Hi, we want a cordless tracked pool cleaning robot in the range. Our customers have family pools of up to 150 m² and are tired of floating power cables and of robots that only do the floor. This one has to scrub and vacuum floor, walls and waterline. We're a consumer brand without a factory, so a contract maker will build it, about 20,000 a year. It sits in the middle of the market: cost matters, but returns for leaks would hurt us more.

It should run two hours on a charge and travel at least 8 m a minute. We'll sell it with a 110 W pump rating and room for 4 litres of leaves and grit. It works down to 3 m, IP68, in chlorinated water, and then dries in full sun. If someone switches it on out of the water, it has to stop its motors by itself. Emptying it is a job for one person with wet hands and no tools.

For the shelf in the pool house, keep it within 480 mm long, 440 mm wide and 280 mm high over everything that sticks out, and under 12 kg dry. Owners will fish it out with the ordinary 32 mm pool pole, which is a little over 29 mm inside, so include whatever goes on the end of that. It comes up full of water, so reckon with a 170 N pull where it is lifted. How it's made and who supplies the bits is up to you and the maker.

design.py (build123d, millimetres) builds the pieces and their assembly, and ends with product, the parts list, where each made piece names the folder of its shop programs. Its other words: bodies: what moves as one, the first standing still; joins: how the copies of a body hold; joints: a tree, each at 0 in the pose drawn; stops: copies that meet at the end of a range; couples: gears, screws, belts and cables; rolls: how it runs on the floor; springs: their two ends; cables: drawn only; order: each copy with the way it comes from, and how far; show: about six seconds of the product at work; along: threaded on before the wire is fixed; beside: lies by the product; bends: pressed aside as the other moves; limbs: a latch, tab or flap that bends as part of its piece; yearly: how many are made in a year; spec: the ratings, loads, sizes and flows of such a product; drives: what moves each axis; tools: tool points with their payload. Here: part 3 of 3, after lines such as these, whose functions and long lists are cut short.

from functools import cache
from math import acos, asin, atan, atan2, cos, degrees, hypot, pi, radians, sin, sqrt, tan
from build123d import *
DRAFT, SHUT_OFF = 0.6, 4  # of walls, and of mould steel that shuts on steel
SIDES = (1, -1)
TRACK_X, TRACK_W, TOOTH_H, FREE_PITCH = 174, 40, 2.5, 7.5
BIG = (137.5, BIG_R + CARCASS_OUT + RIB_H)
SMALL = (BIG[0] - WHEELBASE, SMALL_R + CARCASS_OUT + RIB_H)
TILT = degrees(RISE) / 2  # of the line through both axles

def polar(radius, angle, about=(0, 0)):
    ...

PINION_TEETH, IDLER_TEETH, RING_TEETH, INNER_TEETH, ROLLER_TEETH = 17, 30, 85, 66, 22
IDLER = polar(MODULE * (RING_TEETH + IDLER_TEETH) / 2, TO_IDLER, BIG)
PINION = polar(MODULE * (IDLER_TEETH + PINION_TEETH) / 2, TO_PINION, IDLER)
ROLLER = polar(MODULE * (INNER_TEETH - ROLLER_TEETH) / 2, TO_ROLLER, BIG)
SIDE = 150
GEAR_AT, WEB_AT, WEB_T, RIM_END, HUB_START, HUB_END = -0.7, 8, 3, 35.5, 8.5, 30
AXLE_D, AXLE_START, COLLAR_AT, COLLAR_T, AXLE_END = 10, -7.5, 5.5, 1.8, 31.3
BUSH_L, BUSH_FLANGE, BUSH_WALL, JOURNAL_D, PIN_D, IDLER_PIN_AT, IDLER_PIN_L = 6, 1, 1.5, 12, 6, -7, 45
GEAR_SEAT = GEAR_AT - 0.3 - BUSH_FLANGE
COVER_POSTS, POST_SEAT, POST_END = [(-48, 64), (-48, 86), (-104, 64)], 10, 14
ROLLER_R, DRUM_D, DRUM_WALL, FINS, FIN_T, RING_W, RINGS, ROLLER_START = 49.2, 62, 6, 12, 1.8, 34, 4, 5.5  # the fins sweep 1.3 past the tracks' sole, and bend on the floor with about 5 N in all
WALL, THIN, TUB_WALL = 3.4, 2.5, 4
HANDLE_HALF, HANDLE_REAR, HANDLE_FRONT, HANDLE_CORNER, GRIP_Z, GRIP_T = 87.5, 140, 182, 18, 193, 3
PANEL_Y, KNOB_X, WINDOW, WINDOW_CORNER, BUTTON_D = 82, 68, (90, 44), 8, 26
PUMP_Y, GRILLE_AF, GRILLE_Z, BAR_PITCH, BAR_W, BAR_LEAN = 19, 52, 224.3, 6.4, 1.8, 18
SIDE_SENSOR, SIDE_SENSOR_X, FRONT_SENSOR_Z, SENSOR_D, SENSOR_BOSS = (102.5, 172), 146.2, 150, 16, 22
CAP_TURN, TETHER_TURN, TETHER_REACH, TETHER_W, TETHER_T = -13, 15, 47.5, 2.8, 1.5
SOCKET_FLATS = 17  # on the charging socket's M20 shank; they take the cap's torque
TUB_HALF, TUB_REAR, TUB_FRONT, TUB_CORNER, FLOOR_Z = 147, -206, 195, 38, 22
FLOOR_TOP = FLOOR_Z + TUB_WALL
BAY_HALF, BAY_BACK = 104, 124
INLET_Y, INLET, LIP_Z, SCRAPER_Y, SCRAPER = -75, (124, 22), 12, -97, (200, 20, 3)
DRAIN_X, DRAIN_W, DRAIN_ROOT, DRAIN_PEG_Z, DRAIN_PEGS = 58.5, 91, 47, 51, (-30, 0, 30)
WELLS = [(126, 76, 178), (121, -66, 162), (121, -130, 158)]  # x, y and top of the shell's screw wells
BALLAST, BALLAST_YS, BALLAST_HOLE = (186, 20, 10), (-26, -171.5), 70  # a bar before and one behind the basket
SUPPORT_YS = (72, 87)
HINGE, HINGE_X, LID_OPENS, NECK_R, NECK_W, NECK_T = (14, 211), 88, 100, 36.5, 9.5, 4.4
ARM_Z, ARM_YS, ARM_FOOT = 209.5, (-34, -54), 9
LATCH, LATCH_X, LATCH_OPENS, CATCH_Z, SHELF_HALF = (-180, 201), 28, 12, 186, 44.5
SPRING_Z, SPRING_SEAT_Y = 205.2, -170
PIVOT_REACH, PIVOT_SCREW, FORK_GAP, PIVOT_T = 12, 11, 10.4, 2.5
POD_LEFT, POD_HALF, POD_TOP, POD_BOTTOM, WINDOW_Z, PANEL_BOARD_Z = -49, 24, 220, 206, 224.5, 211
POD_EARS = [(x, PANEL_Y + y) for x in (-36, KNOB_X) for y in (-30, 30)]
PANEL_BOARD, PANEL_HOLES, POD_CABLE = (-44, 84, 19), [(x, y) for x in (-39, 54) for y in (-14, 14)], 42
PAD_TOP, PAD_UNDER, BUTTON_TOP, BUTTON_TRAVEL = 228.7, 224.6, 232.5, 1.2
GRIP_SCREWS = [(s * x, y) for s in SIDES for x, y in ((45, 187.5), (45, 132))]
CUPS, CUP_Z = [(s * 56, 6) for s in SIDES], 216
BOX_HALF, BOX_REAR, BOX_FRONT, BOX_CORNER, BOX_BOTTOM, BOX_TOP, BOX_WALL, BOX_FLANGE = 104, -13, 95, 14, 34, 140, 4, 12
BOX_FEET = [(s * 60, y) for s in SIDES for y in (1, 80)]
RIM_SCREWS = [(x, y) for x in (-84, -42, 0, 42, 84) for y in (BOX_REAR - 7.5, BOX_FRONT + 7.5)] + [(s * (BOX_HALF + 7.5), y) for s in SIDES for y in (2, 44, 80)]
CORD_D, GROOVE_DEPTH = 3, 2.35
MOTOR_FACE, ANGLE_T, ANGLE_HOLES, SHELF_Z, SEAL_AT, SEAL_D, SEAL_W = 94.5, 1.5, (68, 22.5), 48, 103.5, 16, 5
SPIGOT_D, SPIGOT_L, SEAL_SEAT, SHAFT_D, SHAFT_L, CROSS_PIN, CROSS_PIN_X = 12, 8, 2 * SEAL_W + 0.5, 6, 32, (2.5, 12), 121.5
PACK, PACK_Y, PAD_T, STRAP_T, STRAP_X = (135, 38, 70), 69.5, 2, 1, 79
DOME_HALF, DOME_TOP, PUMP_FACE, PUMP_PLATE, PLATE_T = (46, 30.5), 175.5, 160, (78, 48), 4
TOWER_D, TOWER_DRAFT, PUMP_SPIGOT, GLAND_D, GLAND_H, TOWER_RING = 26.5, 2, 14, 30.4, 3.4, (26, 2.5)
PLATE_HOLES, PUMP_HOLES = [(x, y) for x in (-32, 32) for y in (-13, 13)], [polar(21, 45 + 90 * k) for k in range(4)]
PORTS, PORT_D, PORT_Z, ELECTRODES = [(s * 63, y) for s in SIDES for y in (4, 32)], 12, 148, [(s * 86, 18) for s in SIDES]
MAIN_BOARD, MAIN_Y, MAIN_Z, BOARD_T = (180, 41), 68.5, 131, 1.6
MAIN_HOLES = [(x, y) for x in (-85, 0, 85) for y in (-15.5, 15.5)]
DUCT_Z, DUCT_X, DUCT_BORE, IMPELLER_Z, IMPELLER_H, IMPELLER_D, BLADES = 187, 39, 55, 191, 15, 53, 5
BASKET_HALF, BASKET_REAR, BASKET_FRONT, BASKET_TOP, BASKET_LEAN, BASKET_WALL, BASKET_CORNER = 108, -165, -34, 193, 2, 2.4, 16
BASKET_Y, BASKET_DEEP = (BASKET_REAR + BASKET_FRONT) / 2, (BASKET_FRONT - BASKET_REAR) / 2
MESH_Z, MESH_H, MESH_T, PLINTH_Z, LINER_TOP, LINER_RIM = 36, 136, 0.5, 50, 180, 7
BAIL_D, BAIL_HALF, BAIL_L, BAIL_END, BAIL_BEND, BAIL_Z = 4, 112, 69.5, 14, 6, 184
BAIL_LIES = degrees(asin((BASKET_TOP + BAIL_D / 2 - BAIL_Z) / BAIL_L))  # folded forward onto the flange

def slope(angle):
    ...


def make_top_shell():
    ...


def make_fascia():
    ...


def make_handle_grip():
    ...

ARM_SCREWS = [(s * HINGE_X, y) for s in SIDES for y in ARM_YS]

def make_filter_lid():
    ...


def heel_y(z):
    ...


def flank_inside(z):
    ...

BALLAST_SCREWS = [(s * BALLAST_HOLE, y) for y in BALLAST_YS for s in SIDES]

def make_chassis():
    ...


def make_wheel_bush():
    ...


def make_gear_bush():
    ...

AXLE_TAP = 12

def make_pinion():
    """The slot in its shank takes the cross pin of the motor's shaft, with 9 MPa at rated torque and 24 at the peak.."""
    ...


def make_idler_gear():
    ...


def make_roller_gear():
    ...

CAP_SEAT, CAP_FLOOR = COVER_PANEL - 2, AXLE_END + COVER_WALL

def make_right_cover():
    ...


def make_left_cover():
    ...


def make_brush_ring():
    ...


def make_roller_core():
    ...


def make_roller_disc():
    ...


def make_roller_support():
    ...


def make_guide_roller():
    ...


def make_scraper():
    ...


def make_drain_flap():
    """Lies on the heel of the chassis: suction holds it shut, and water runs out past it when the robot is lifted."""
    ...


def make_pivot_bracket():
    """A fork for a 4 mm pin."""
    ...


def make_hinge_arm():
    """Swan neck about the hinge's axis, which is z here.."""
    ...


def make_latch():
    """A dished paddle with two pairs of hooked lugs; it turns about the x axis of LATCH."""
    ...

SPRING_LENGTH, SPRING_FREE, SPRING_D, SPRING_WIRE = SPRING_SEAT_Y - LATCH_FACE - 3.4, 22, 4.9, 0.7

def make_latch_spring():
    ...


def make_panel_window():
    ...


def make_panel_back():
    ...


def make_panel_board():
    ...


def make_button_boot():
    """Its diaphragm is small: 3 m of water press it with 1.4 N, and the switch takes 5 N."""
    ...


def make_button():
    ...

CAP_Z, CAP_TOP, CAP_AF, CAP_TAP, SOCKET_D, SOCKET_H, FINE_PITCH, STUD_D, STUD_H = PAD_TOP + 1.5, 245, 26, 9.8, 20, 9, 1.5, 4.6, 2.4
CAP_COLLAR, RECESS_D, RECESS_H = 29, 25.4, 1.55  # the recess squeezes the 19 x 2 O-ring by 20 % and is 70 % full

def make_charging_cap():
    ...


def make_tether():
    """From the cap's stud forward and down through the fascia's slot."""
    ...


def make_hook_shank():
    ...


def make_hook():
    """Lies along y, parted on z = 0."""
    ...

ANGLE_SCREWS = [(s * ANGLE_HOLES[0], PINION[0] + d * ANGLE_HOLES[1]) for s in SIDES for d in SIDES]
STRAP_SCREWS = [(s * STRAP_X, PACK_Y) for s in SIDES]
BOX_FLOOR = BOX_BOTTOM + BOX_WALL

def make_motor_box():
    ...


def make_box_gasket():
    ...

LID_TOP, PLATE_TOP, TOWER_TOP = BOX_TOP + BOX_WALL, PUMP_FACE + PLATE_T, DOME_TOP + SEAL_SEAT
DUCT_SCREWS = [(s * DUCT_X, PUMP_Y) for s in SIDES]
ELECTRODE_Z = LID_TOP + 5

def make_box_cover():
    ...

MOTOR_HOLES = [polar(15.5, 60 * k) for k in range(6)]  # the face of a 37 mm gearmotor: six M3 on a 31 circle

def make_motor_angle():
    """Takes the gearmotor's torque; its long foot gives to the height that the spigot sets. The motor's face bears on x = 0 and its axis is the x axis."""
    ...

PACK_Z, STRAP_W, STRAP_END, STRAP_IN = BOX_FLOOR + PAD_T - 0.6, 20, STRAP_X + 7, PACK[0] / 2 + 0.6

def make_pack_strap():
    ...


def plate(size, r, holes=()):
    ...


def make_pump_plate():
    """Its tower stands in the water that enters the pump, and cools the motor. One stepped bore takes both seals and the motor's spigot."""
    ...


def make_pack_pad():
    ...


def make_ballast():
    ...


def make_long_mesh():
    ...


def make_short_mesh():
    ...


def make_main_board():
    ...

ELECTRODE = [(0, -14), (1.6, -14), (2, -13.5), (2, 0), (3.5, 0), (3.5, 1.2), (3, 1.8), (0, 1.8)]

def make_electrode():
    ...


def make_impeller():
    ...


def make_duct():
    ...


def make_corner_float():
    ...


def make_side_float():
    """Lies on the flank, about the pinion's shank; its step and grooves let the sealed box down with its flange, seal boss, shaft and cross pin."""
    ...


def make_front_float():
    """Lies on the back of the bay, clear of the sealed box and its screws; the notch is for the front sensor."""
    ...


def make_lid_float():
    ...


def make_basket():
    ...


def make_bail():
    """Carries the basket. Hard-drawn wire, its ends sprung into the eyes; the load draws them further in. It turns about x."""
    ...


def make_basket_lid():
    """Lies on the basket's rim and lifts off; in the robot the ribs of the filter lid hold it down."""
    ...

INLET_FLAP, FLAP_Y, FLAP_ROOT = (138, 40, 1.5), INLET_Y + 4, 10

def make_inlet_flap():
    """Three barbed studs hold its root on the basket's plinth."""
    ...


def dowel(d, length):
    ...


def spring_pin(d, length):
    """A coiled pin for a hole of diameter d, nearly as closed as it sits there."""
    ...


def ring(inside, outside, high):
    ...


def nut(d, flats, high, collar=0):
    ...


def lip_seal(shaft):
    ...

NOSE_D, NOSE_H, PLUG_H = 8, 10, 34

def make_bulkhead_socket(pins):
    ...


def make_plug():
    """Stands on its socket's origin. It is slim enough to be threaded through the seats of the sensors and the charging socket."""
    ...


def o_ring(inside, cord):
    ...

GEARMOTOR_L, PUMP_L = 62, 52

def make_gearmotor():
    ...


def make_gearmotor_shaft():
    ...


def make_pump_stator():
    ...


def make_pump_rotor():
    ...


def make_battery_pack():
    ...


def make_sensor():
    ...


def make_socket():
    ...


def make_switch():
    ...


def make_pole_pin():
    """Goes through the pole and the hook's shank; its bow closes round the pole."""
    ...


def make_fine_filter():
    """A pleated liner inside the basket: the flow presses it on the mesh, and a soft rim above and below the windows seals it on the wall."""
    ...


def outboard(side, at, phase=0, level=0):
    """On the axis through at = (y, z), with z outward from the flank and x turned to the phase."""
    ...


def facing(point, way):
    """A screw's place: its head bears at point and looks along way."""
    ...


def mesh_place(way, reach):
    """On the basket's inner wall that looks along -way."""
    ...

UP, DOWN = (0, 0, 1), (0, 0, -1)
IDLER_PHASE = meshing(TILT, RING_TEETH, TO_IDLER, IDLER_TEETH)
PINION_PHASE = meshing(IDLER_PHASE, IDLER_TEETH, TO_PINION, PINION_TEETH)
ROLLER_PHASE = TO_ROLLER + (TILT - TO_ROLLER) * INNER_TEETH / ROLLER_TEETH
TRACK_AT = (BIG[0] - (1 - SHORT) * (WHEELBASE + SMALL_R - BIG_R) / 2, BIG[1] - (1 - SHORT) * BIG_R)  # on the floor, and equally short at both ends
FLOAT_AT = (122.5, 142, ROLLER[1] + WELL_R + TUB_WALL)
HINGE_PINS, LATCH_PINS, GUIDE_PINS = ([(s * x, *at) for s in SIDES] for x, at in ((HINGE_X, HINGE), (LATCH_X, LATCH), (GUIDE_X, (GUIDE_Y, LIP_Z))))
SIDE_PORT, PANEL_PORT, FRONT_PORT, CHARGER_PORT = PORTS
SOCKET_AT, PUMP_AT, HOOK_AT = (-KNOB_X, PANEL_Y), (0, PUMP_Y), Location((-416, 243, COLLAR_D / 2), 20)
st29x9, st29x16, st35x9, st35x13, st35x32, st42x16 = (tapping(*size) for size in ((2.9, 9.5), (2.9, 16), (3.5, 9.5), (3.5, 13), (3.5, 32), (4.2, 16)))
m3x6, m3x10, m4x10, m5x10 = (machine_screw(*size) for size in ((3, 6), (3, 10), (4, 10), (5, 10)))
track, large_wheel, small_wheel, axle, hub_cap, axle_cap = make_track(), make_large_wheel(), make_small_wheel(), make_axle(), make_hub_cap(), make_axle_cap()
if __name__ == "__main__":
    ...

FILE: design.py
    wheel_bush, gear_bush, pinion, idler, roller_gear = make_wheel_bush(), make_gear_bush(), make_pinion(), make_idler_gear(), make_roller_gear()
    brush_ring, core, disc, guide, drain_flap = make_brush_ring(), make_roller_core(), make_roller_disc(), make_guide_roller(), make_drain_flap()
    bracket, arm, ballast, angle, electrode = make_pivot_bracket(), make_hinge_arm(), make_ballast(), make_motor_angle(), make_electrode()
    corner_float, side_float, bulkhead, plug = make_corner_float(), make_side_float(), make_bulkhead_socket(4), make_plug()
    gearmotor, shaft, sensor, long_mesh, short_mesh = make_gearmotor(), make_gearmotor_shaft(), make_sensor(), make_long_mesh(), make_short_mesh()
    pin4, pin6, cross_pin, drive_seal, pump_seal, bearing = dowel(4, 16), dowel(PIN_D, IDLER_PIN_L), spring_pin(*CROSS_PIN), lip_seal(SHAFT_D), lip_seal(8), ring(8, 22, 7)
    axles = [(s, at) for at in (BIG, SMALL) for s in SIDES]
    assembly = Compound(children=[
        Location() * make_chassis(),  # Chassis-1
        Location() * make_top_shell(),  # Top shell-1
        Location() * make_fascia(),  # Fascia-1
        Location() * make_handle_grip(),  # Handle grip-1
        Location() * make_filter_lid(),  # Filter lid-1
        Location() * make_latch(),  # Latch-1
        facing((0, SPRING_SEAT_Y, SPRING_Z), (0, -1, 0)) * make_latch_spring(),  # Latch spring-1
        *[Location(Plane(p, (0, 1, 0), (1, 0, 0))) * arm for p in HINGE_PINS],  # Hinge arm
        *[Location(p) * bracket for p in HINGE_PINS + LATCH_PINS + GUIDE_PINS],  # Pivot bracket
        *[facing((x - 8, y, z), (1, 0, 0)) * pin4 for x, y, z in HINGE_PINS + LATCH_PINS + GUIDE_PINS],  # Pivot pin
        *[facing((x + d * PIVOT_SCREW, y + PIVOT_REACH, z - PIVOT_T), DOWN) * st29x9 for x, y, z in HINGE_PINS + LATCH_PINS + GUIDE_PINS for d in SIDES],  # Bracket screw
        *[facing((*p, ARM_Z - ARM_FOOT), DOWN) * st29x16 for p in ARM_SCREWS],  # Arm screw
        *[facing((*p, CUP_Z - THIN), DOWN) * st29x9 for p in CUPS],  # Fascia screw
        *[facing((*p, GRIP_Z - GRIP_T), DOWN) * st35x13 for p in GRIP_SCREWS],  # Grip screw
        *[facing((s * x, y, z - 3), DOWN) * st42x16 for x, y, z in WELLS for s in SIDES],  # Shell screw
        Location() * make_panel_window(),  # Panel window-1
        Location() * make_panel_back(),  # Panel back-1
        Location((POD_CABLE, PANEL_Y, POD_BOTTOM - 8.4)) * ring(4.05, 6.88, 8),  # Potting-1
        Location((0, PANEL_Y, PANEL_BOARD_Z)) * make_panel_board(),  # Panel board-1
        Location((KNOB_X, PANEL_Y, PANEL_BOARD_Z + BOARD_T)) * make_switch(),  # Switch-1
        *[facing((x, PANEL_Y + y, PANEL_BOARD_Z + BOARD_T), UP) * st29x9 for x, y in PANEL_HOLES],  # Panel board screw
        *[facing((*p, POD_BOTTOM), DOWN) * st29x9 for p in POD_EARS],  # Pod screw
        Location((KNOB_X, PANEL_Y, POD_TOP)) * make_button_boot(),  # Button boot-1
        Location((KNOB_X, PANEL_Y, 0)) * make_button(),  # Button-1
        Location((*SOCKET_AT, PAD_TOP)) * make_socket(),  # Charging socket-1
        Location((*SOCKET_AT, PAD_UNDER - 4)) * nut(SOCKET_D, 24, 4),  # Socket nut-1
        Location((*SOCKET_AT, PAD_TOP + 2.3)) * o_ring(19, 2),  # Cap O-ring-1
        Location(SOCKET_AT, CAP_TURN) * make_charging_cap(),  # Charging cap-1
        Location(SOCKET_AT, TETHER_TURN) * make_tether(),  # Tether-1
        facing((SIDE_SENSOR_X, *SIDE_SENSOR), (1, 0, 0)) * sensor,  # Ultrasonic sensor-1
        facing((0, BAY_BACK + 7, FRONT_SENSOR_Z), (0, 1, 0)) * sensor,  # Ultrasonic sensor-2
        *[outboard(s, TRACK_AT, (1 - s) * TILT) * track for s in SIDES],  # Track
        *[outboard(s, BIG, TILT) * large_wheel for s in SIDES],  # Large wheel
        *[outboard(s, SMALL, TILT + 180) * small_wheel for s in SIDES],  # Small wheel
        *[outboard(s, at) * axle for s, at in axles],  # Axle
        *[outboard(s, at, 0, level) * Rot(turn, 0, 0) * wheel_bush for s, at in axles for level, turn in ((HUB_START, 180), (HUB_END, 0))],  # Wheel bush
        *[outboard(s, at, 0, CAP_FLOOR) * m5x10 for s, at in axles],  # Axle screw
        *[outboard(s, at, 0, GEAR_SEAT) * gear_bush for at in (PINION, ROLLER) for s in SIDES],  # Gear bush
        *[outboard(s, PINION, PINION_PHASE) * pinion for s in SIDES],  # Pinion
        *[outboard(s, IDLER, IDLER_PHASE) * idler for s in SIDES],  # Idler gear
        *[outboard(s, IDLER, 0, IDLER_PIN_AT) * pin6 for s in SIDES],  # Idler pin
        *[outboard(s, ROLLER, ROLLER_PHASE) * roller_gear for s in SIDES],  # Roller gear
        outboard(1, BIG) * make_right_cover(),  # Right cover-1
        outboard(-1, BIG) * make_left_cover(),  # Left cover-1
        *[facing((s * flank_inside(z - 3), y, z), (-s, 0, 0)) * st35x32 for s in SIDES for y, z in COVER_POSTS],  # Cover screw
        *[outboard(s, BIG, 90 - 90 * s) * hub_cap for s in SIDES],  # Hub cap
        *[outboard(s, SMALL) * axle_cap for s in SIDES],  # Axle cap
        *[outboard(s, ROLLER, ROLLER_PHASE, ROLLER_START - SIDE) * core for s in SIDES],  # Roller core
        *[outboard(s, ROLLER, ROLLER_PHASE, ROLLER_START - SIDE) * disc for s in SIDES],  # Roller disc
        *[outboard(s, ROLLER, ROLLER_PHASE, ROLLER_START - SIDE + (k + 0.5) * RING_W) * brush_ring for s in SIDES for k in range(RINGS)],  # Brush ring
        Location() * make_roller_support(),  # Roller support-1
        facing((-12, *ROLLER), (1, 0, 0)) * dowel(PIN_D, 24),  # Roller pin-1
        *[facing((0, y, FLOOR_Z - 3), DOWN) * st35x13 for y in SUPPORT_YS],  # Support screw
        *[facing(p, (1, 0, 0)) * guide for p in GUIDE_PINS],  # Guide roller
        Location(Plane((0, SCRAPER_Y + 1.5, FLOOR_Z - 10), (1, 0, 0), (0, -1, 0))) * make_scraper(),  # Scraper-1
        *[Location((s * DRAIN_X, 0, 0)) * drain_flap for s in SIDES],  # Drain flap
        *[Location((0, y, FLOOR_TOP)) * ballast for y in BALLAST_YS],  # Ballast
        *[facing((*p, FLOOR_Z), DOWN) * m4x10 for p in BALLAST_SCREWS],  # Ballast screw
        *[Location((s * FLOAT_AT[0], *FLOAT_AT[1:])) * corner_float for s in SIDES],  # Corner float
        *[Location(Plane((s * flank_inside(PINION[1] - 3), *PINION), (0, -s, 0), (-s, 0, slope(DRAFT)))) * side_float for s in SIDES],  # Side float
        Location(Plane((0, BAY_BACK - TUB_WALL - 0.65, 0), (1, 0, 0), (0, -1, slope(DRAFT)))) * make_front_float(),  # Front float-1
        Location() * make_lid_float(),  # Lid float-1
        Location() * make_motor_box(),  # Motor box-1
        *[facing((*p, FLOOR_Z), DOWN) * st35x13 for p in BOX_FEET],  # Foot screw
        Location((0, 0, BOX_TOP - GROOVE_DEPTH / 2)) * make_box_gasket(),  # Box gasket-1
        Location() * make_box_cover(),  # Box cover-1
        *[facing((*p, LID_TOP), UP) * st35x13 for p in RIM_SCREWS],  # Rim screw
        *[outboard(s, PINION, 0, MOTOR_FACE - SIDE) * gearmotor for s in SIDES],  # Gearmotor
        *[outboard(s, PINION, PINION_PHASE, MOTOR_FACE - SIDE) * shaft for s in SIDES],  # Gearmotor shaft
        *[Location((s * MOTOR_FACE, *PINION), (0, 0, 90 - 90 * s)) * angle for s in SIDES],  # Motor angle
        *[facing((s * (MOTOR_FACE + ANGLE_T), PINION[0] + y, PINION[1] + z), (s, 0, 0)) * m3x6 for s in SIDES for y, z in MOTOR_HOLES],  # Gearmotor screw
        *[facing((*p, SHELF_Z + ANGLE_T), UP) * st35x9 for p in ANGLE_SCREWS],  # Angle screw
        *[outboard(s, PINION, 0, SEAL_AT + k * SEAL_W - SIDE) * drive_seal for s in SIDES for k in range(2)],  # Drive seal
        *[outboard(s, PINION, PINION_PHASE, CROSS_PIN_X - SIDE) * facing((0, -CROSS_PIN[1] / 2, 0), (0, 1, 0)) * cross_pin for s in SIDES],  # Cross pin
        Location((0, PACK_Y, BOX_FLOOR)) * make_pack_pad(),  # Pack pad-1
        Location((0, PACK_Y, PACK_Z)) * make_battery_pack(),  # Battery pack-1
        Location((0, PACK_Y, SHELF_Z)) * make_pack_strap(),  # Pack strap-1
        *[facing((*p, SHELF_Z + STRAP_T), UP) * st35x9 for p in STRAP_SCREWS],  # Strap screw

        Location((*PUMP_AT, BOX_FLOOR)) * plate((45, 30, 8), 4),  # Desiccant-1
        Location((0, MAIN_Y, MAIN_Z), (180, 0, 0)) * make_main_board(),  # Main board-1
        *[facing((x, MAIN_Y + y, MAIN_Z - BOARD_T), DOWN) * st29x9 for x, y in MAIN_HOLES],  # Main board screw
        *[Location((*p, PORT_Z), 30) * bulkhead for p in (SIDE_PORT, FRONT_PORT)],  # Bulkhead socket
        Location((*PANEL_PORT, PORT_Z), 30) * make_bulkhead_socket(6),  # Panel port-1
        Location((*CHARGER_PORT, PORT_Z), 30) * make_bulkhead_socket(3),  # Charger port-1
        *[Location((*p, PORT_Z)) * plug for p in (SIDE_PORT, FRONT_PORT)],  # Plug
        Location((*PANEL_PORT, PORT_Z)) * make_plug(),  # Panel plug-1
        Location((*CHARGER_PORT, PORT_Z)) * make_plug(),  # Charger plug-1
        *[Location((*p, ELECTRODE_Z)) * electrode for p in ELECTRODES],  # Electrode
        Location((*PUMP_AT, PUMP_FACE)) * make_pump_stator(),  # Pump stator-1
        Location((*PUMP_AT, PUMP_FACE)) * make_pump_rotor(),  # Pump rotor-1
        *[Location((*PUMP_AT, PUMP_FACE - depth)) * bearing for depth in (8, 50)],  # Pump bearing
        Location((*PUMP_AT, PUMP_FACE)) * make_pump_plate(),  # Pump plate-1
        Location((*PUMP_AT, PLATE_TOP + GLAND_H / 2)) * o_ring(*TOWER_RING),  # Tower O-ring-1
        *[facing((x, PUMP_Y + y, PLATE_TOP), UP) * m3x10 for x, y in PUMP_HOLES],  # Pump screw
        *[facing((x, PUMP_Y + y, PUMP_FACE), DOWN) * st35x13 for x, y in PLATE_HOLES],  # Plate screw
        *[Location((*PUMP_AT, DOME_TOP + k * SEAL_W)) * pump_seal for k in range(2)],  # Pump seal
        Location((*PUMP_AT, IMPELLER_Z)) * make_impeller(),  # Impeller-1
        Location((*PUMP_AT, IMPELLER_Z + IMPELLER_H)) * ring(6.4, 12, 1.6),  # Impeller washer-1
        Location((*PUMP_AT, IMPELLER_Z + IMPELLER_H + 1.6)) * nut(6, 10, 5.2, 1.8),  # Impeller nut-1
        Location((*PUMP_AT, DUCT_Z)) * make_duct(),  # Duct-1
        *[facing((*p, DUCT_Z + THIN), UP) * st35x13 for p in DUCT_SCREWS],  # Duct screw
        Location() * make_basket(),  # Basket-1
        Location((0, BASKET_Y, BAIL_Z), (BAIL_LIES, 0, 0)) * make_bail(),  # Bail-1
        Location() * make_basket_lid(),  # Basket lid-1
        Location((0, FLAP_Y, PLINTH_Z)) * make_inlet_flap(),  # Inlet flap-1
        *[mesh_place((0, s), BASKET_DEEP) * long_mesh for s in SIDES],  # Long mesh
        *[mesh_place((s, 0), BASKET_HALF) * short_mesh for s in SIDES],  # Short mesh
        Location() * make_fine_filter(),  # Fine filter-1
        HOOK_AT * make_hook(),  # Hook-1
        HOOK_AT * make_hook_shank(),  # Hook shank-1
        Location((-380, 250, 3)) * make_pole_pin(),  # Pole pin-1
    ])

BLACK, TEAL, WHITE, GREY, FOAM = "#1b1b1e plastic", "#45d3da plastic", "#e8e8e8 plastic", "#3a3b3e plastic", "#9a9a9a plastic"


def made(name, material, finish, **more):
    return {name: {"folder": name.lower().replace(" ", "_"), "material": material, "finish": finish, **more}}


def bought(what, *names, **more):
    return {name: {"bought": what, **more} for name in names}


def thread(d, pitch, start, end, male=False):
    return {"male": male, "d": d, "pitch": pitch, "from": start, "to": end}


def connector(socket, plug, pins):
    return {
        **bought(f"bulkhead connector M8, {pins}, IP68, M12 x 1.5 body with its O-ring and potted leads", socket, material="PA6", finish=BLACK, grams=5,
                 threads=[thread(PORT_D, FINE_PITCH, [0, 0, -8], [0, 0, 0], True), thread(NOSE_D, 1, [0, 0, NOSE_H], [0, 0, 3.5], True)]),
        **bought(f"straight connector plug M8, {pins}, IP68, keyed, moulded on its cable", plug, material="PA6", finish=BLACK, grams=6, threads=[thread(NOSE_D, 1, [0, 0, 4.5], [0, 0, NOSE_H])]),
    }


def copies(name, first, last=None):
    """The first so many copies, or those from first to last."""
    return [f"{name}-{k}" for k in (range(first, last + 1) if last else range(1, first + 1))]


GEARMOTOR = "geared DC motor 37 mm 24 V 12 W, 44:1, 108 rpm, with Hall encoder, a 12 x 8 spigot and a cross-drilled 32 mm stainless shaft"
PUMP_MOTOR = "brushless motor 50 mm 24 V 110 W 3200 rpm, shaft in two 608 ball races"
SOCKET = f"charging socket IP68, 2 pins, 30 V 3 A, M20 with two flats {SOCKET_FLATS} across, with potted lead"
pieces = {
    **made("Chassis", "ASA", BLACK), **made("Top shell", "ASA", BLACK), **made("Fascia", "ASA", BLACK), **made("Filter lid", "ASA", BLACK),
    **made("Handle grip", "ASA", TEAL), **made("Latch", "acetal (POM)", TEAL), **made("Latch spring", "stainless steel 316", "stainless steel"),
    **made("Hinge arm", "PBT-GF30", BLACK), **made("Pivot bracket", "PBT-GF30", BLACK),
    **made("Panel window", "PC", "#7fdde2 plastic"), **made("Panel back", "PC", BLACK), **made("Panel board", "FR4", "green"),
    **made("Button boot", "silicone", "grey rubber"), **made("Button", "ASA", TEAL), **made("Tether", "silicone", TEAL),
    **made("Charging cap", "ASA", TEAL, threads=[thread(SOCKET_D, FINE_PITCH, [0, 0, CAP_Z + RECESS_H], [0, 0, CAP_Z + CAP_TAP])]),
    **made("Track", "rubber EPDM", "#3c3c3e rubber"),
    **made("Large wheel", "acetal (POM)", BLACK), **made("Small wheel", "acetal (POM)", BLACK),
    **made("Axle", "stainless steel 316", "stainless steel", threads=[thread(5, 0.8, [0, 0, AXLE_END], [0, 0, AXLE_END - AXLE_TAP])]),
    **made("Wheel bush", "acetal (POM)", WHITE), **made("Gear bush", "HDPE", WHITE),  # the gear bush is a bearing grade of polyethylene
    **made("Pinion", "PA6-GF30", GREY), **made("Idler gear", "acetal (POM)", WHITE), **made("Roller gear", "acetal (POM)", WHITE),
    **made("Right cover", "ASA", BLACK), **made("Left cover", "ASA", BLACK), **made("Hub cap", "ASA", TEAL), **made("Axle cap", "ASA", TEAL),
    **made("Roller core", "PVC", GREY), **made("Roller disc", "acetal (POM)", WHITE), **made("Roller support", "PBT-GF30", BLACK),
    **made("Brush ring", "TPE", GREY),  # 70 Shore A
    **made("Guide roller", "acetal (POM)", BLACK), **made("Scraper", "rubber EPDM", "black rubber"), **made("Drain flap", "silicone", TEAL),
    **made("Ballast", "stainless steel 304", "stainless steel", threads=[thread(4, 0.7, [s * BALLAST_HOLE, 0, 0], [s * BALLAST_HOLE, 0, BALLAST[2]]) for s in SIDES]),
    **made("Corner float", "foam", FOAM), **made("Side float", "foam", FOAM), **made("Front float", "foam", FOAM), **made("Lid float", "foam", FOAM),  # rigid closed-cell polyurethane, 100 g a litre
    **made("Motor box", "PBT-GF30 V0", GREY), **made("Box gasket", "silicone", "#d06a30 rubber"),
    **made("Box cover", "PBT-GF30 V0", GREY, threads=[thread(PORT_D, FINE_PITCH, [*p, PORT_Z], [*p, BOX_TOP]) for p in PORTS]),
    **made("Motor angle", "galvanised steel DX51D", "zinc steel"), **made("Pack strap", "galvanised steel DX51D", "zinc steel"), **made("Pump plate", "aluminium A380", "black paint"),
    **made("Pack pad", "foam", "black rubber"), **made("Main board", "FR4", "green"), **made("Electrode", "stainless steel 316", "stainless steel"),
    **made("Impeller", "PP-GF30", TEAL), **made("Duct", "PP-GF30", BLACK),
    **made("Basket", "PP", WHITE), **made("Basket lid", "PP", WHITE), **made("Bail", "stainless steel 316", "stainless steel", flexible=True), **made("Inlet flap", "rubber EPDM", "black rubber"),
    **made("Long mesh", "fabric", "#d5d8e0 plastic"), **made("Short mesh", "fabric", "#d5d8e0 plastic"),
    **made("Hook", "ASA", "#2c2c2e plastic"), **made("Hook shank", "PVC", "#2c2c2e plastic"),
    **bought("TAPPING 2.9x9.5", "Bracket screw", "Fascia screw", "Pod screw", "Panel board screw", "Main board screw", material="stainless steel 316"),
    **bought("TAPPING 2.9x16", "Arm screw", material="stainless steel 316"),
    **bought("TAPPING 3.5x9.5", "Angle screw", "Strap screw", material="stainless steel 316"),
    **bought("TAPPING 3.5x13", "Grip screw", "Support screw", "Foot screw", "Rim screw", "Plate screw", "Duct screw", material="stainless steel 316"),
    **bought("TAPPING 3.5x32", "Cover screw", material="stainless steel 316"), **bought("TAPPING 4.2x16", "Shell screw", material="stainless steel 316"),
    # The metric screws are bought with a locking patch on the thread
    **bought("ISO7045 M3x6", "Gearmotor screw", material="stainless steel 316"), **bought("ISO7045 M3x10", "Pump screw"),
    **bought("ISO7045 M4x10", "Ballast screw", material="stainless steel 316"), **bought("ISO7045 M5x10", "Axle screw", material="stainless steel 316"),
    **bought("ISO2338 6x45", "Idler pin", material="stainless steel 316"),
    **bought("coiled spring pin 2.5 x 12, ISO 8750", "Cross pin", material="stainless steel 316", finish="stainless steel", grams=0.3),
    **bought("pin 4 x 16, knurled at one end", "Pivot pin", material="stainless steel 316", finish="stainless steel", grams=1.6),
    **bought("pin 6 x 24, knurled in the middle", "Roller pin", material="stainless steel 316", finish="stainless steel", grams=5.3),
    **bought("ISO7089 M6", "Impeller washer", material="stainless steel 316"), **bought("ISO7040 M6", "Impeller nut", material="stainless steel 316"),
    **bought("ORING 19x2", "Cap O-ring", material="rubber EPDM"), **bought("ORING 26x2.5", "Tower O-ring", material="rubber EPDM"),
    **bought("polyurethane potting compound", "Potting", material="rubber", finish="black rubber", grams=0.3),
    # Sensors, panel and charger have different numbers of pins, so no plug fits a port of another kind
    **connector("Bulkhead socket", "Plug", "4 pins 3 A"), **connector("Panel port", "Panel plug", "6 pins 1.5 A"), **connector("Charger port", "Charger plug", "3 pins 3 A"),
    **bought("shaft lip seal 6 x 16 x 5 FKM", "Drive seal", material="rubber FKM", finish="#6b3a2a rubber", grams=1.5),
    **bought("shaft lip seal 8 x 16 x 5 FKM", "Pump seal", material="rubber FKM", finish="#6b3a2a rubber", grams=1.5),
    **bought(GEARMOTOR, "Gearmotor", material="steel", finish="zinc steel", grams=270, threads=[thread(3, 0.5, [*p, 0], [*p, -6]) for p in MOTOR_HOLES]),
    **bought(GEARMOTOR, "Gearmotor shaft", material="stainless steel 316", finish="stainless steel", grams=10),
    **bought(PUMP_MOTOR, "Pump stator", material="steel", finish="#3050a0 paint", grams=355, threads=[thread(3, 0.5, [*p, 0], [*p, -7]) for p in PUMP_HOLES]),
    **bought(PUMP_MOTOR, "Pump rotor", material="stainless steel 316", finish="stainless steel", grams=135, threads=[thread(6, 1, [0, 0, IMPELLER_Z - PUMP_FACE + IMPELLER_H + 10], [0, 0, IMPELLER_Z - PUMP_FACE + IMPELLER_H - 0.1], True)]),
    **bought(PUMP_MOTOR, "Pump bearing", material="bearing steel 100Cr6", finish="steel", grams=12),
    **bought("lithium-ion battery pack 7S2P 25.2 V 7 Ah, with protection board and thermistor", "Battery pack", material="PVC", finish="#2a62c8 plastic", grams=780),  # 14 cells of 3.5 Ah and 49 g; 94 g for board, sleeve and leads
    **bought("ultrasonic sensor IP68 5 V, 16 mm body", "Ultrasonic sensor", material="ABS", finish=BLACK, grams=18),
    **bought(SOCKET, "Charging socket", material="PA6", finish=BLACK, grams=16, threads=[thread(SOCKET_D, FINE_PITCH, [0, 0, SOCKET_H], [0, 0, 1.5], True), thread(SOCKET_D, FINE_PITCH, [0, 0, -13], [0, 0, 0], True)]),
    **bought("lock nut M20 x 1.5, nylon", "Socket nut", material="PA6", finish=BLACK, grams=2, threads=[thread(SOCKET_D, FINE_PITCH, [0, 0, 0], [0, 0, 4])]),
    **bought("tactile switch 6 x 6 x 5, 5 N, 32 V 50 mA", "Switch", material="PA6", finish=BLACK, grams=0.3),
    **bought("silica gel sachet 10 g", "Desiccant", material="card", finish="white", grams=10),
    **bought("tube pin 6 x 46 with a sprung wire bow, for a 32 mm tube", "Pole pin", material="stainless steel 316", finish="stainless steel", grams=13),
    **bought("pleated polyester filter liner 10 micron, with bonded foam rims", "Fine filter", material="felt", finish="#f0f0e8 plastic", grams=80),
}

HANDS = (("right", 1, 1), ("left", -1, 2))
bodies, joints, couples, drives = {"frame": []}, [], [], []


def hinge(name, at, moves, axis=(1, 0, 0), on="frame", **more):
    bodies[name] = moves
    joints.append({"name": name, "type": "hinge", "on": on, "moves": name, "at": at, "axis": axis, **more})


for hand, s, n in HANDS:
    wheel = f"{hand} wheel"
    hinge(wheel, [s * TRACK_X, *BIG], [f"Large wheel-{n}", *copies("Wheel bush", 2 * n - 1, 2 * n)])
    hinge(f"{hand} small wheel", [s * TRACK_X, *SMALL], [f"Small wheel-{n}", *copies("Wheel bush", 2 * n + 3, 2 * n + 4)])
    hinge(f"{hand} idler", [s * SIDE, *IDLER], [f"Idler gear-{n}"])
    hinge(f"{hand} pinion", [s * SIDE, *PINION], [f"Pinion-{n}", f"Gearmotor shaft-{n}", f"Cross pin-{n}"])
    hinge(f"{hand} roller", [s * SIDE, *ROLLER], [f"Roller gear-{n}", f"Roller core-{n}", f"Roller disc-{n}", *copies("Brush ring", RINGS * (n - 1) + 1, RINGS * n)])
    hinge(f"{hand} guide", GUIDE_PINS[n - 1], [f"Guide roller-{n}"])
    couples += [
        {"follows": f"{hand} idler", "drive": wheel, "ratio": -RING_TEETH / IDLER_TEETH, "between": [f"Idler gear-{n}", f"Large wheel-{n}"]},
        {"follows": f"{hand} pinion", "drive": f"{hand} idler", "ratio": -IDLER_TEETH / PINION_TEETH, "between": [f"Pinion-{n}", f"Idler gear-{n}"]},
        {"follows": f"{hand} roller", "drive": wheel, "ratio": INNER_TEETH / ROLLER_TEETH, "between": [f"Roller gear-{n}", f"Large wheel-{n}"]},
        {"follows": f"{hand} small wheel", "drive": wheel, "between": [f"Small wheel-{n}", f"Large wheel-{n}"], "belt": f"Track-{n}"},
    ]
    # 0.55 N m at the gearbox, 5:1 through two wet meshes; 21.6 rpm is 10 m a minute
    drives.append({"joint": wheel, "by": [f"Gearmotor-{n}", f"Gearmotor shaft-{n}"], "rated": 2.3, "peak": 6, "speed": 130})
hinge("impeller", [*PUMP_AT, IMPELLER_Z], ["Pump rotor-1", "Impeller-1", "Impeller washer-1", "Impeller nut-1"], UP)
# By estimate 16.5 cubic metres an hour against 11 kPa, for 0.22 N m; a quarter of it leaks in past the inlet; the leaning jet pushes with 15 N, and 14.5 N of that presses the robot on a wall
drives.append({"joint": "impeller", "by": ["Pump stator-1", "Pump rotor-1"], "rated": 0.27, "peak": 0.5, "speed": 19200})
lid_parts = ["Filter lid-1", "Lid float-1", "Latch spring-1", *copies("Hinge arm", 2), *copies("Arm screw", 4), *copies("Pivot bracket", 3, 4), *copies("Pivot pin", 3, 4), *copies("Bracket screw", 5, 8)]
hinge("lid", [0, *HINGE], lid_parts, (-1, 0, 0), range=[0, LID_OPENS], after={"latch": LATCH_OPENS}, holds_by="hand")
hinge("latch", [0, *LATCH], ["Latch-1"], (-1, 0, 0), "lid", range=[0, LATCH_OPENS])
OPENED, BAIL_UP = {"latch": LATCH_OPENS, "lid": LID_OPENS}, round(90 - BAIL_LIES, 1)
bodies["button"] = ["Button-1"]
bodies["basket lid"] = ["Basket lid-1"]
bodies["basket"] = ["Basket-1", "Inlet flap-1", "Fine filter-1", *copies("Long mesh", 2), *copies("Short mesh", 2)]
joints += [
    {"name": "button", "type": "slide", "on": "frame", "moves": "button", "at": [KNOB_X, PANEL_Y, BUTTON_TOP], "axis": DOWN, "range": [0, BUTTON_TRAVEL]},
    {"name": "basket", "type": "slide", "on": "frame", "moves": "basket", "at": [0, BASKET_Y, BASKET_TOP], "axis": UP, "range": [0, 210], "comes_out": True, "holds_by": "hand", "after": OPENED},
    {"name": "basket lid", "type": "slide", "on": "basket", "moves": "basket lid", "at": [0, BASKET_Y, BASKET_TOP], "axis": UP, "range": [0, 40], "comes_out": True, "holds_by": "hand", "after": OPENED},
]
hinge("bail", [0, BASKET_Y, BAIL_Z], ["Bail-1"], on="basket", range=[0, BAIL_UP], after=OPENED, holds_by="hand")

joins = [
    *([c, "Chassis-1", "press"] for c in (*copies("Axle", 4), *copies("Gear bush", 4), "Scraper-1")),
    # The bushes are a light press only; their trapped flanges keep them in
    *([f"Wheel bush-{k + 1}", f"{('Large', 'Small')[k // 4]} wheel-{k // 2 % 2 + 1}", "press"] for k in range(8)),
    *([f"Pivot pin-{k}", f"Pivot bracket-{k}", "press"] for k in range(1, 7)),
    *([c, "Motor box-1", "press"] for c in copies("Drive seal", 4)),
    *([c, "Pump plate-1", "press"] for c in copies("Pump seal", 2)),
    *([f"Cross pin-{n}", f"Gearmotor shaft-{n}", "press"] for n in (1, 2)),
    *([c, "Box cover-1", "glue"] for c in copies("Electrode", 2)),  # potted
    *([c, "Chassis-1", "snap"] for c in copies("Drain flap", 2)),
    *([c, "Chassis-1", "glue"] for c in (*copies("Corner float", 2), *copies("Side float", 2), "Front float-1", "Ultrasonic sensor-2")),
    *([f"{cap} cap-{n}", f"{hand.title()} cover-1", "snap"] for cap in ("Hub", "Axle") for hand, _, n in HANDS),
    *([c, "Basket-1", "weld"] for c in (*copies("Long mesh", 2), *copies("Short mesh", 2))),  # the frame is melted through the mesh by ultrasound
    ["Tether-1", "Charging cap-1", "snap"], ["Tether-1", "Fascia-1", "snap"],
    ["Inlet flap-1", "Basket-1", "snap"], ["Roller pin-1", "Roller support-1", "press"], ["Ultrasonic sensor-1", "Top shell-1", "glue"],
    ["Fine filter-1", "Basket-1", "press"],  # its soft rims wedge in the basket's taper
    ["Lid float-1", "Filter lid-1", "glue"], ["Potting-1", "Panel back-1", "glue"],
    ["Panel back-1", "Panel window-1", "weld"], ["Switch-1", "Panel board-1", "solder"], ["Desiccant-1", "Motor box-1", "glue"], ["Pack pad-1", "Motor box-1", "glue"], ["Hook shank-1", "Hook-1", "glue"],
]


def put(what, way=None, travel=30, **more):
    return {"put": [what] if isinstance(what, str) else list(what), **({"from": way, "travel": travel} if way else {}), **more}


def group(name, *steps):
    return {"group": name, "steps": list(steps)}


def pivot(k, middle):
    """A bracket, what turns in it, and its pin."""
    return group(f"pivot {k}", put(f"Pivot bracket-{k}"), put(middle, (0, -1, 0), 70), put(f"Pivot pin-{k}", (1, 0, 0)))


order = [put("Motor box-1")]
for hand, s, n in HANDS:
    order += [
        group(f"{hand} motor", put([f"Gearmotor-{n}", f"Gearmotor shaft-{n}"]), put(f"Motor angle-{n}", (s, 0, 0), 60), put(copies("Gearmotor screw", 6 * n - 5, 6 * n), (s, 0, 0))),
        put(f"@{hand} motor", path=[[-s * 28.5, 0, 0], [0, 0, 120]]),
        *(put(c, (s, 0, 0)) for c in copies("Drive seal", 2 * n - 1, 2 * n)), put(f"Cross pin-{n}", (0, *polar(1, PINION_PHASE + 90)), 20),
    ]
order += [
    put(copies("Angle screw", 4), UP, 110), put(["Pack pad-1", "Desiccant-1"], UP, 110), put("Battery pack-1", UP, 110), put("Pack strap-1", UP, 110), put(copies("Strap screw", 2), UP, 110),
    group("pump", put(["Pump stator-1", "Pump rotor-1", *copies("Pump bearing", 2)]), put("Pump plate-1", UP, 70), put(copies("Pump screw", 4), UP),  # on heat-conducting paste
          put("Pump seal-1", UP, 50), put("Pump seal-2", UP, 50), put("Tower O-ring-1", UP, 60)),
    group("box cover", put("Box cover-1"), put([*copies("Bulkhead socket", 2), "Panel port-1", "Charger port-1"], UP), put(copies("Electrode", 2), UP),
          put("@pump", DOWN, 90), put(copies("Plate screw", 4), DOWN, 70), put("Main board-1", DOWN), put(copies("Main board screw", 6), DOWN)),
    put("Box gasket-1", UP), put("@box cover", UP, 60), put(copies("Rim screw", len(RIM_SCREWS)), UP),
    put("Impeller-1", UP), put("Impeller washer-1", UP), put("Impeller nut-1", UP), put("Duct-1", UP, 50), put(copies("Duct screw", 2), UP, 50),
]
order = [
    group("sealed box", *order),
    put("Chassis-1"), put(copies("Ballast", 2), UP, 180), put(copies("Ballast screw", 4), DOWN), put("Scraper-1", DOWN), put(copies("Drain flap", 2), (0, -1, 0)),
    put("Ultrasonic sensor-2", (0, 1, 0), 100), put(copies("Corner float", 2), UP, 100), put(copies("Side float", 2), UP, 140),
    pivot(5, "Guide roller-1"), pivot(6, "Guide roller-2"), put(["@pivot 5"], DOWN), put(["@pivot 6"], DOWN), put(copies("Bracket screw", 9, 12), DOWN),
    put("@sealed box", UP, 190), put(copies("Foot screw", 4), DOWN), put("Front float-1", UP, 110),
    group("rollers", put("Roller support-1"), put("Roller pin-1", (1, 0, 0), 50), *(step for _, s, n in HANDS for step in (
        put(f"Roller disc-{n}", (s, 0, 0)), put(f"Roller core-{n}", (s, 0, 0)), *(put(c, (s, 0, 0), 150) for c in copies("Brush ring", RINGS * (n - 1) + 1, RINGS * n))))),
    put("@rollers", DOWN, 100), put(copies("Support screw", 2), DOWN),
]
for hand, s, n in HANDS:
    out = (s, 0, 0)
    order += [
        put([f"Axle-{n}", f"Axle-{n + 2}", f"Gear bush-{n}", f"Gear bush-{n + 2}", f"Idler pin-{n}"], out), put([f"Pinion-{n}", f"Roller gear-{n}"], out, 80), put(f"Idler gear-{n}", out, 50),
        *(group(f"{hand} {size} wheel", put(f"{size.title()} wheel-{n}"), put(f"Wheel bush-{k}", (-s, 0, 0)), put(f"Wheel bush-{k + 1}", out)) for size, k in (("large", 2 * n - 1), ("small", 2 * n + 3))),
        put(f"@{hand} large wheel", out, 50), put(f"@{hand} small wheel", out, 50), put(f"Track-{n}", out, 50),
        put(f"{hand.title()} cover-1", out, 60), put([f"Axle screw-{n}", f"Axle screw-{n + 2}"], out), put(copies("Cover screw", 3 * n - 2, 3 * n), (-s, 0, 0), 35), put([f"Hub cap-{n}", f"Axle cap-{n}"], out),
    ]
order += [
    group("basket", put("Basket-1"), put("Inlet flap-1", UP, 160), *(put(f"{size} mesh-{n}", path=[[-5 * x * s, -5 * y * s, 0], [0, 0, 170]]) for size, x, y in (("Long", 0, 1), ("Short", 1, 0)) for _, s, n in HANDS),
          put("Fine filter-1", UP, 170), put("Bail-1", UP), put("Basket lid-1", UP)),
    put("@basket", UP, 190),
    group("pod", put("Panel back-1"), put("Panel board-1", UP), put("Switch-1", UP), put(copies("Panel board screw", 4), UP), put("Potting-1", in_place="poured"), put("Panel window-1", UP), put("Button boot-1", UP)),
    group("latch", put("Latch-1"), put(copies("Pivot bracket", 3, 4), (0, 1, 0)), put("Pivot pin-3", (1, 0, 0)), put("Pivot pin-4", (-1, 0, 0))),
    group("lid", put("Filter lid-1"), put("Lid float-1", DOWN, 40), put("@latch", DOWN, 40), put(copies("Bracket screw", 5, 8), DOWN), put("Latch spring-1", DOWN)),
    pivot(1, "Hinge arm-1"), pivot(2, "Hinge arm-2"),
    group("top", put("Top shell-1"), put("Ultrasonic sensor-1", (1, 0, 0)), put("Fascia-1", UP, 50), put(copies("Fascia screw", 2), DOWN), put("Handle grip-1", DOWN, 70), put(copies("Grip screw", 4), DOWN),
          put("Charging socket-1", UP), put("Socket nut-1", DOWN), put("Cap O-ring-1", UP), put("Charging cap-1", UP), put("Tether-1", UP),
          put("Button-1", DOWN), put("@pod", DOWN, 100), put(copies("Pod screw", 4), DOWN),
          put("@pivot 1", DOWN, 100), put("@pivot 2", DOWN, 100), put(copies("Bracket screw", 4), DOWN), put("@lid", path=[[0, -2.6, 0], [0, 0, 60]]), put(copies("Arm screw", 4), DOWN)),
    put([*copies("Plug", 2), "Panel plug-1", "Charger plug-1"], UP),  # three hang on the top's cables, whose loops reach while the top is held 110 above its place
    put("@top", UP, 110), put(copies("Shell screw", 6), DOWN, 170),
    group("hook", put("Hook-1"), put("Hook shank-1", (*polar(1, -70), 0))), put("@hook", UP), put("Pole pin-1", UP),
]

FORE, AFT = (0, 1, 0), (0, -1, 0)
PLUG_Y, PLUG_Z, BOARD_FACE = MAIN_Y - MAIN_BOARD[1] / 2 + 1, MAIN_Z - BOARD_T - 1.5, MAIN_Z - BOARD_T
PLUG_X = {"pump": 32, "pack": -32, "side sensor": 48, "front sensor": -48, "panel": 63, "charger": -63, "drive": 77, "electrode": 76}
DRIVE_PLUG_Y, PLUG_TOP, ARCH_R, LOOP_Z = 72, PORT_Z + PLUG_H, 14, 160
RIGHT, LEFT = (1, 0, 0), (-1, 0, 0)


def cable(d, colour, *points):
    return {"d": d, "finish": f"{colour} rubber", "through": [["frame", list(at), list(way)] for at, way in points]}


def through_port(plug, port, aside, *outside):
    """A lead from the main board to a port, and the cable that arches forward from its plug, so far aside, and goes on."""
    x, y = port
    inside = cable(4, "black", ((PLUG_X[plug], PLUG_Y, PLUG_Z), AFT), ((x, y, BOX_TOP + 3), UP))
    arch = ((x, y, PLUG_TOP), UP), ((x + aside / 2, y + ARCH_R, PLUG_TOP + ARCH_R), (aside, 2 * ARCH_R, 0)), ((x + aside, y + 2 * ARCH_R, PLUG_TOP), DOWN)
    return inside, cable(4, "black", *arch, *outside)


def service_loop(s):
    """Lies on the box's cover before the dome, on that side."""
    return ((s * 44, 60, LOOP_Z), (-s, 0, 0)), ((s * 18, 60, LOOP_Z), (-s, 0, 0)), ((s * 4, 74, LOOP_Z), FORE), ((s * 18, 88, LOOP_Z), (s, 0, 0))


# Rails: VBAT, 25.2 V (21 to 29.4) from the pack, on two pins a pole and a 15 A fuse: 5.5 A at full power, 11 A with all three motors at their peak. It feeds three switches only.
#   VMOT, behind the motor switch, for all bridges; from it 12 V, 20 mA by a regulator, for the gate drivers.
#   5 V, 0.2 A from a step-down converter behind the power latch, for the ultrasonic sensors; from it 3.3 V, 0.1 A by a regulator, for the controller, the gyroscope, the encoders and the panel.
# Pump motor: three half bridges on VMOT, 4.4 A, measured by a shunt and tripped at 8.1 A, three-core lead.
# Track motors: one H-bridge each on VMOT, 0.5 A, limited to 1.4 A, six-core leads that carry the encoders too.
# Ultrasonic sensors: four-core cables through bulkhead sockets, to inputs that take 5 V. Electrodes: one wire each to a sensing input. There are no brakes and no fan.
# Charger: 29.4 V, 1.5 A through a diode and the charge switch, which the controller closes only with the pack between 0 and 45 C; it holds the motor switch open.
# The button, on the panel's six-core cable, closes the power latch and opens the motor switch, both without the controller. The controller holds the latch;
#   it lets go at the next press, at the run's end or when its watchdog bites. Switched off, only the pack's protection board draws, about 30 microamperes.
# The leads of pack and track motors are drawn short; they have 120 mm of slack, so that the cover lifts off with the board
cables = [
    cable(4, "red", ((PLUG_X["pack"], PACK_Y - PACK[1] / 2 + 1, PACK_Z + 60), AFT), ((PLUG_X["pack"], 36, 113.5), UP), ((PLUG_X["pack"], PLUG_Y, PLUG_Z), FORE)),
    cable(4, "blue", ((17.7, PUMP_Y - 17.7, 120), (1, -1, 0)), ((38, 10, 123), FORE), ((PLUG_X["pump"], PLUG_Y, PLUG_Z), FORE)),
    *(cable(4, "red", ((s * (MOTOR_FACE - GEARMOTOR_L), PINION[0], PINION[1] + 4), (-s, 0, 0)), ((s * 19, PINION[0] + 2, 86), UP), ((s * 33, PINION[0] + 5, 98), (s, 0, 0)),
            ((s * 76, 52, 104), FORE), ((s * PLUG_X["drive"], DRIVE_PLUG_Y, BOARD_FACE), UP)) for s in SIDES),
    *(cable(1.5, "yellow", ((x, y, ELECTRODE_Z + ELECTRODE[0][1]), DOWN), ((x / abs(x) * PLUG_X["electrode"], PLUG_Y, PLUG_Z), FORE)) for x, y in ELECTRODES),
    *through_port("panel", PANEL_PORT, 0, *service_loop(1), ((POD_CABLE, PANEL_Y, 184), UP), ((POD_CABLE, PANEL_Y, POD_BOTTOM - 9), UP), ((POD_CABLE, PANEL_Y, PANEL_BOARD_Z), UP)),
    *through_port("charger", CHARGER_PORT, 0, *service_loop(-1), ((-44, 88, LOOP_Z), LEFT), ((*SOCKET_AT, 184), UP), ((*SOCKET_AT, PAD_TOP - 20), UP)),
    *through_port("side sensor", SIDE_PORT, 13, ((76, 54, LOOP_Z), FORE), ((76, 84, LOOP_Z), FORE), ((96, SIDE_SENSOR[0], 166), (4, 0, 1)), ((SIDE_SENSOR_X - 21, *SIDE_SENSOR), RIGHT)),
    *through_port("front sensor", FRONT_PORT, -13, ((-76, 56, LOOP_Z - 4), FORE), ((-76, 78, LOOP_Z - 4), FORE), ((-58, 95, LOOP_Z - 4), RIGHT), ((-15, 95, FRONT_SENSOR_Z + 4), RIGHT), ((0, BAY_BACK - 14, FRONT_SENSOR_Z), FORE)),
]

# Trim: it displaces 8.5 litres and weighs 4 N in water; floats and ballast put the centre of buoyancy 10 above and 8 before the centre of mass, so that this weight acts at y = -130.
#   At the foot of a wall the controller stops the pump until the nose has risen 20 degrees; the tracks then climb with a friction of 0.4.
# Heat: at full power 38 W are lost in the sealed box. The pump motor's 20 W go through its plate and the wetted tower into the pumped water, at 1.2 K/W;
#   the other 18 W warm the box's air by 23 K, to 51 C in a pool of 28 C, and by half of that over a usual run. The pack's thermistor watches it.
product = {
    "name": "Cordless tracked pool cleaning robot",
    "yearly": 20000,
    "pieces": pieces, "bodies": bodies, "joins": joins, "joints": joints, "couples": couples, "drives": drives, "cables": cables, "order": order,
    "stops": [
        {"joint": "lid", "at": 0, "between": ["Filter lid-1", "Top shell-1"]}, {"joint": "lid", "at": LID_OPENS, "between": ["Hinge arm-1", "Top shell-1"]},
        {"joint": "latch", "at": 0, "between": ["Latch-1", "Pivot bracket-3"]}, {"joint": "latch", "at": LATCH_OPENS, "between": ["Latch-1", "Filter lid-1"]},
        {"joint": "button", "at": 0, "between": ["Button-1", "Fascia-1"]}, {"joint": "button", "at": BUTTON_TRAVEL, "between": ["Button-1", "Button boot-1"]},
        {"joint": "basket", "at": 0, "between": ["Basket-1", "Chassis-1"]}, {"joint": "basket lid", "at": 0, "between": ["Basket lid-1", "Basket-1"]},
        *({"joint": "bail", "at": at, "between": ["Bail-1", "Basket-1"]} for at in (0, BAIL_UP)),
    ],
    "springs": [{"copy": "Latch spring-1", "from": ["lid", [0, SPRING_SEAT_Y, SPRING_Z]], "to": ["latch", [0, SPRING_SEAT_Y - SPRING_LENGTH, SPRING_Z]]}],
    "bends": [["Button boot-1", "Button-1"]],
    "limbs": [
        {"name": "inlet flap", "of": "Inlet flap-1", "box": [[-70, -21, -1], [70, FLAP_ROOT, 3]], "at": [0, FLAP_Y + FLAP_ROOT, PLINTH_Z + INLET_FLAP[2]], "axis": [-1, 0, 0], "range": [0, 70]},
        *({"name": f"{hand} drain", "of": f"Drain flap-{n}", "box": [[-50, -210, 25], [50, -185, DRAIN_ROOT]], "at": [s * DRAIN_X, heel_y(DRAIN_ROOT) - 1.8, DRAIN_ROOT], "axis": [-1, 0, 0], "range": [0, 35]} for hand, s, n in HANDS),
    ],
    "beside": ["Hook-1", "Hook shank-1", "Pole pin-1"],
    "rolls": {"along": [0, 1, 0], "wheels": [[f"{hand} wheel", f"Large wheel-{n}"] for hand, _, n in HANDS]},  # it runs on its tracks, which these wheels drive
    "tools": [{"on": "Basket-1", "at": [0, BASKET_Y, 100], "payload_kg": 3.6}],
    "show": [
        {"move": {"button": BUTTON_TRAVEL}, "seconds": 0.2}, {"move": {"button": 0}, "light": True, "seconds": 0.2},
        {"move": {"impeller": 720, "inlet flap": 60}, "seconds": 0.3}, {"move": {"roll": 400, "impeller": 6480}, "seconds": 2.7, "steady": True},
        {"move": {"inlet flap": 0, "latch": LATCH_OPENS}, "seconds": 0.3}, {"move": {"lid": LID_OPENS}, "seconds": 0.9}, {"move": {"bail": BAIL_UP}, "seconds": 0.4}, {"move": {"basket": 190}, "seconds": 1.1},
    ],
    "spec": {
        "size": [430, 400, None],
        "grams": 10400, "volts": 25.2, "watts": 110, "ip": 68,
        "flows": [{"of": "water", "bar": 0.05, "in": [0, INLET_Y, LIP_Z + 3], "out": [0, PUMP_Y + 2.5 * BAR_PITCH, GRILLE_Z - 5], "open": {"inlet flap": 70}, "bore": 8}],  # the bore is that of the finger guard, behind the filter
        "loads": [{"on": "Top shell-1", "newtons": 170, "way": [0, 1, 0], "at": [0, HANDLE_FRONT, 200]}],  # hooked out, full of water
    },
}
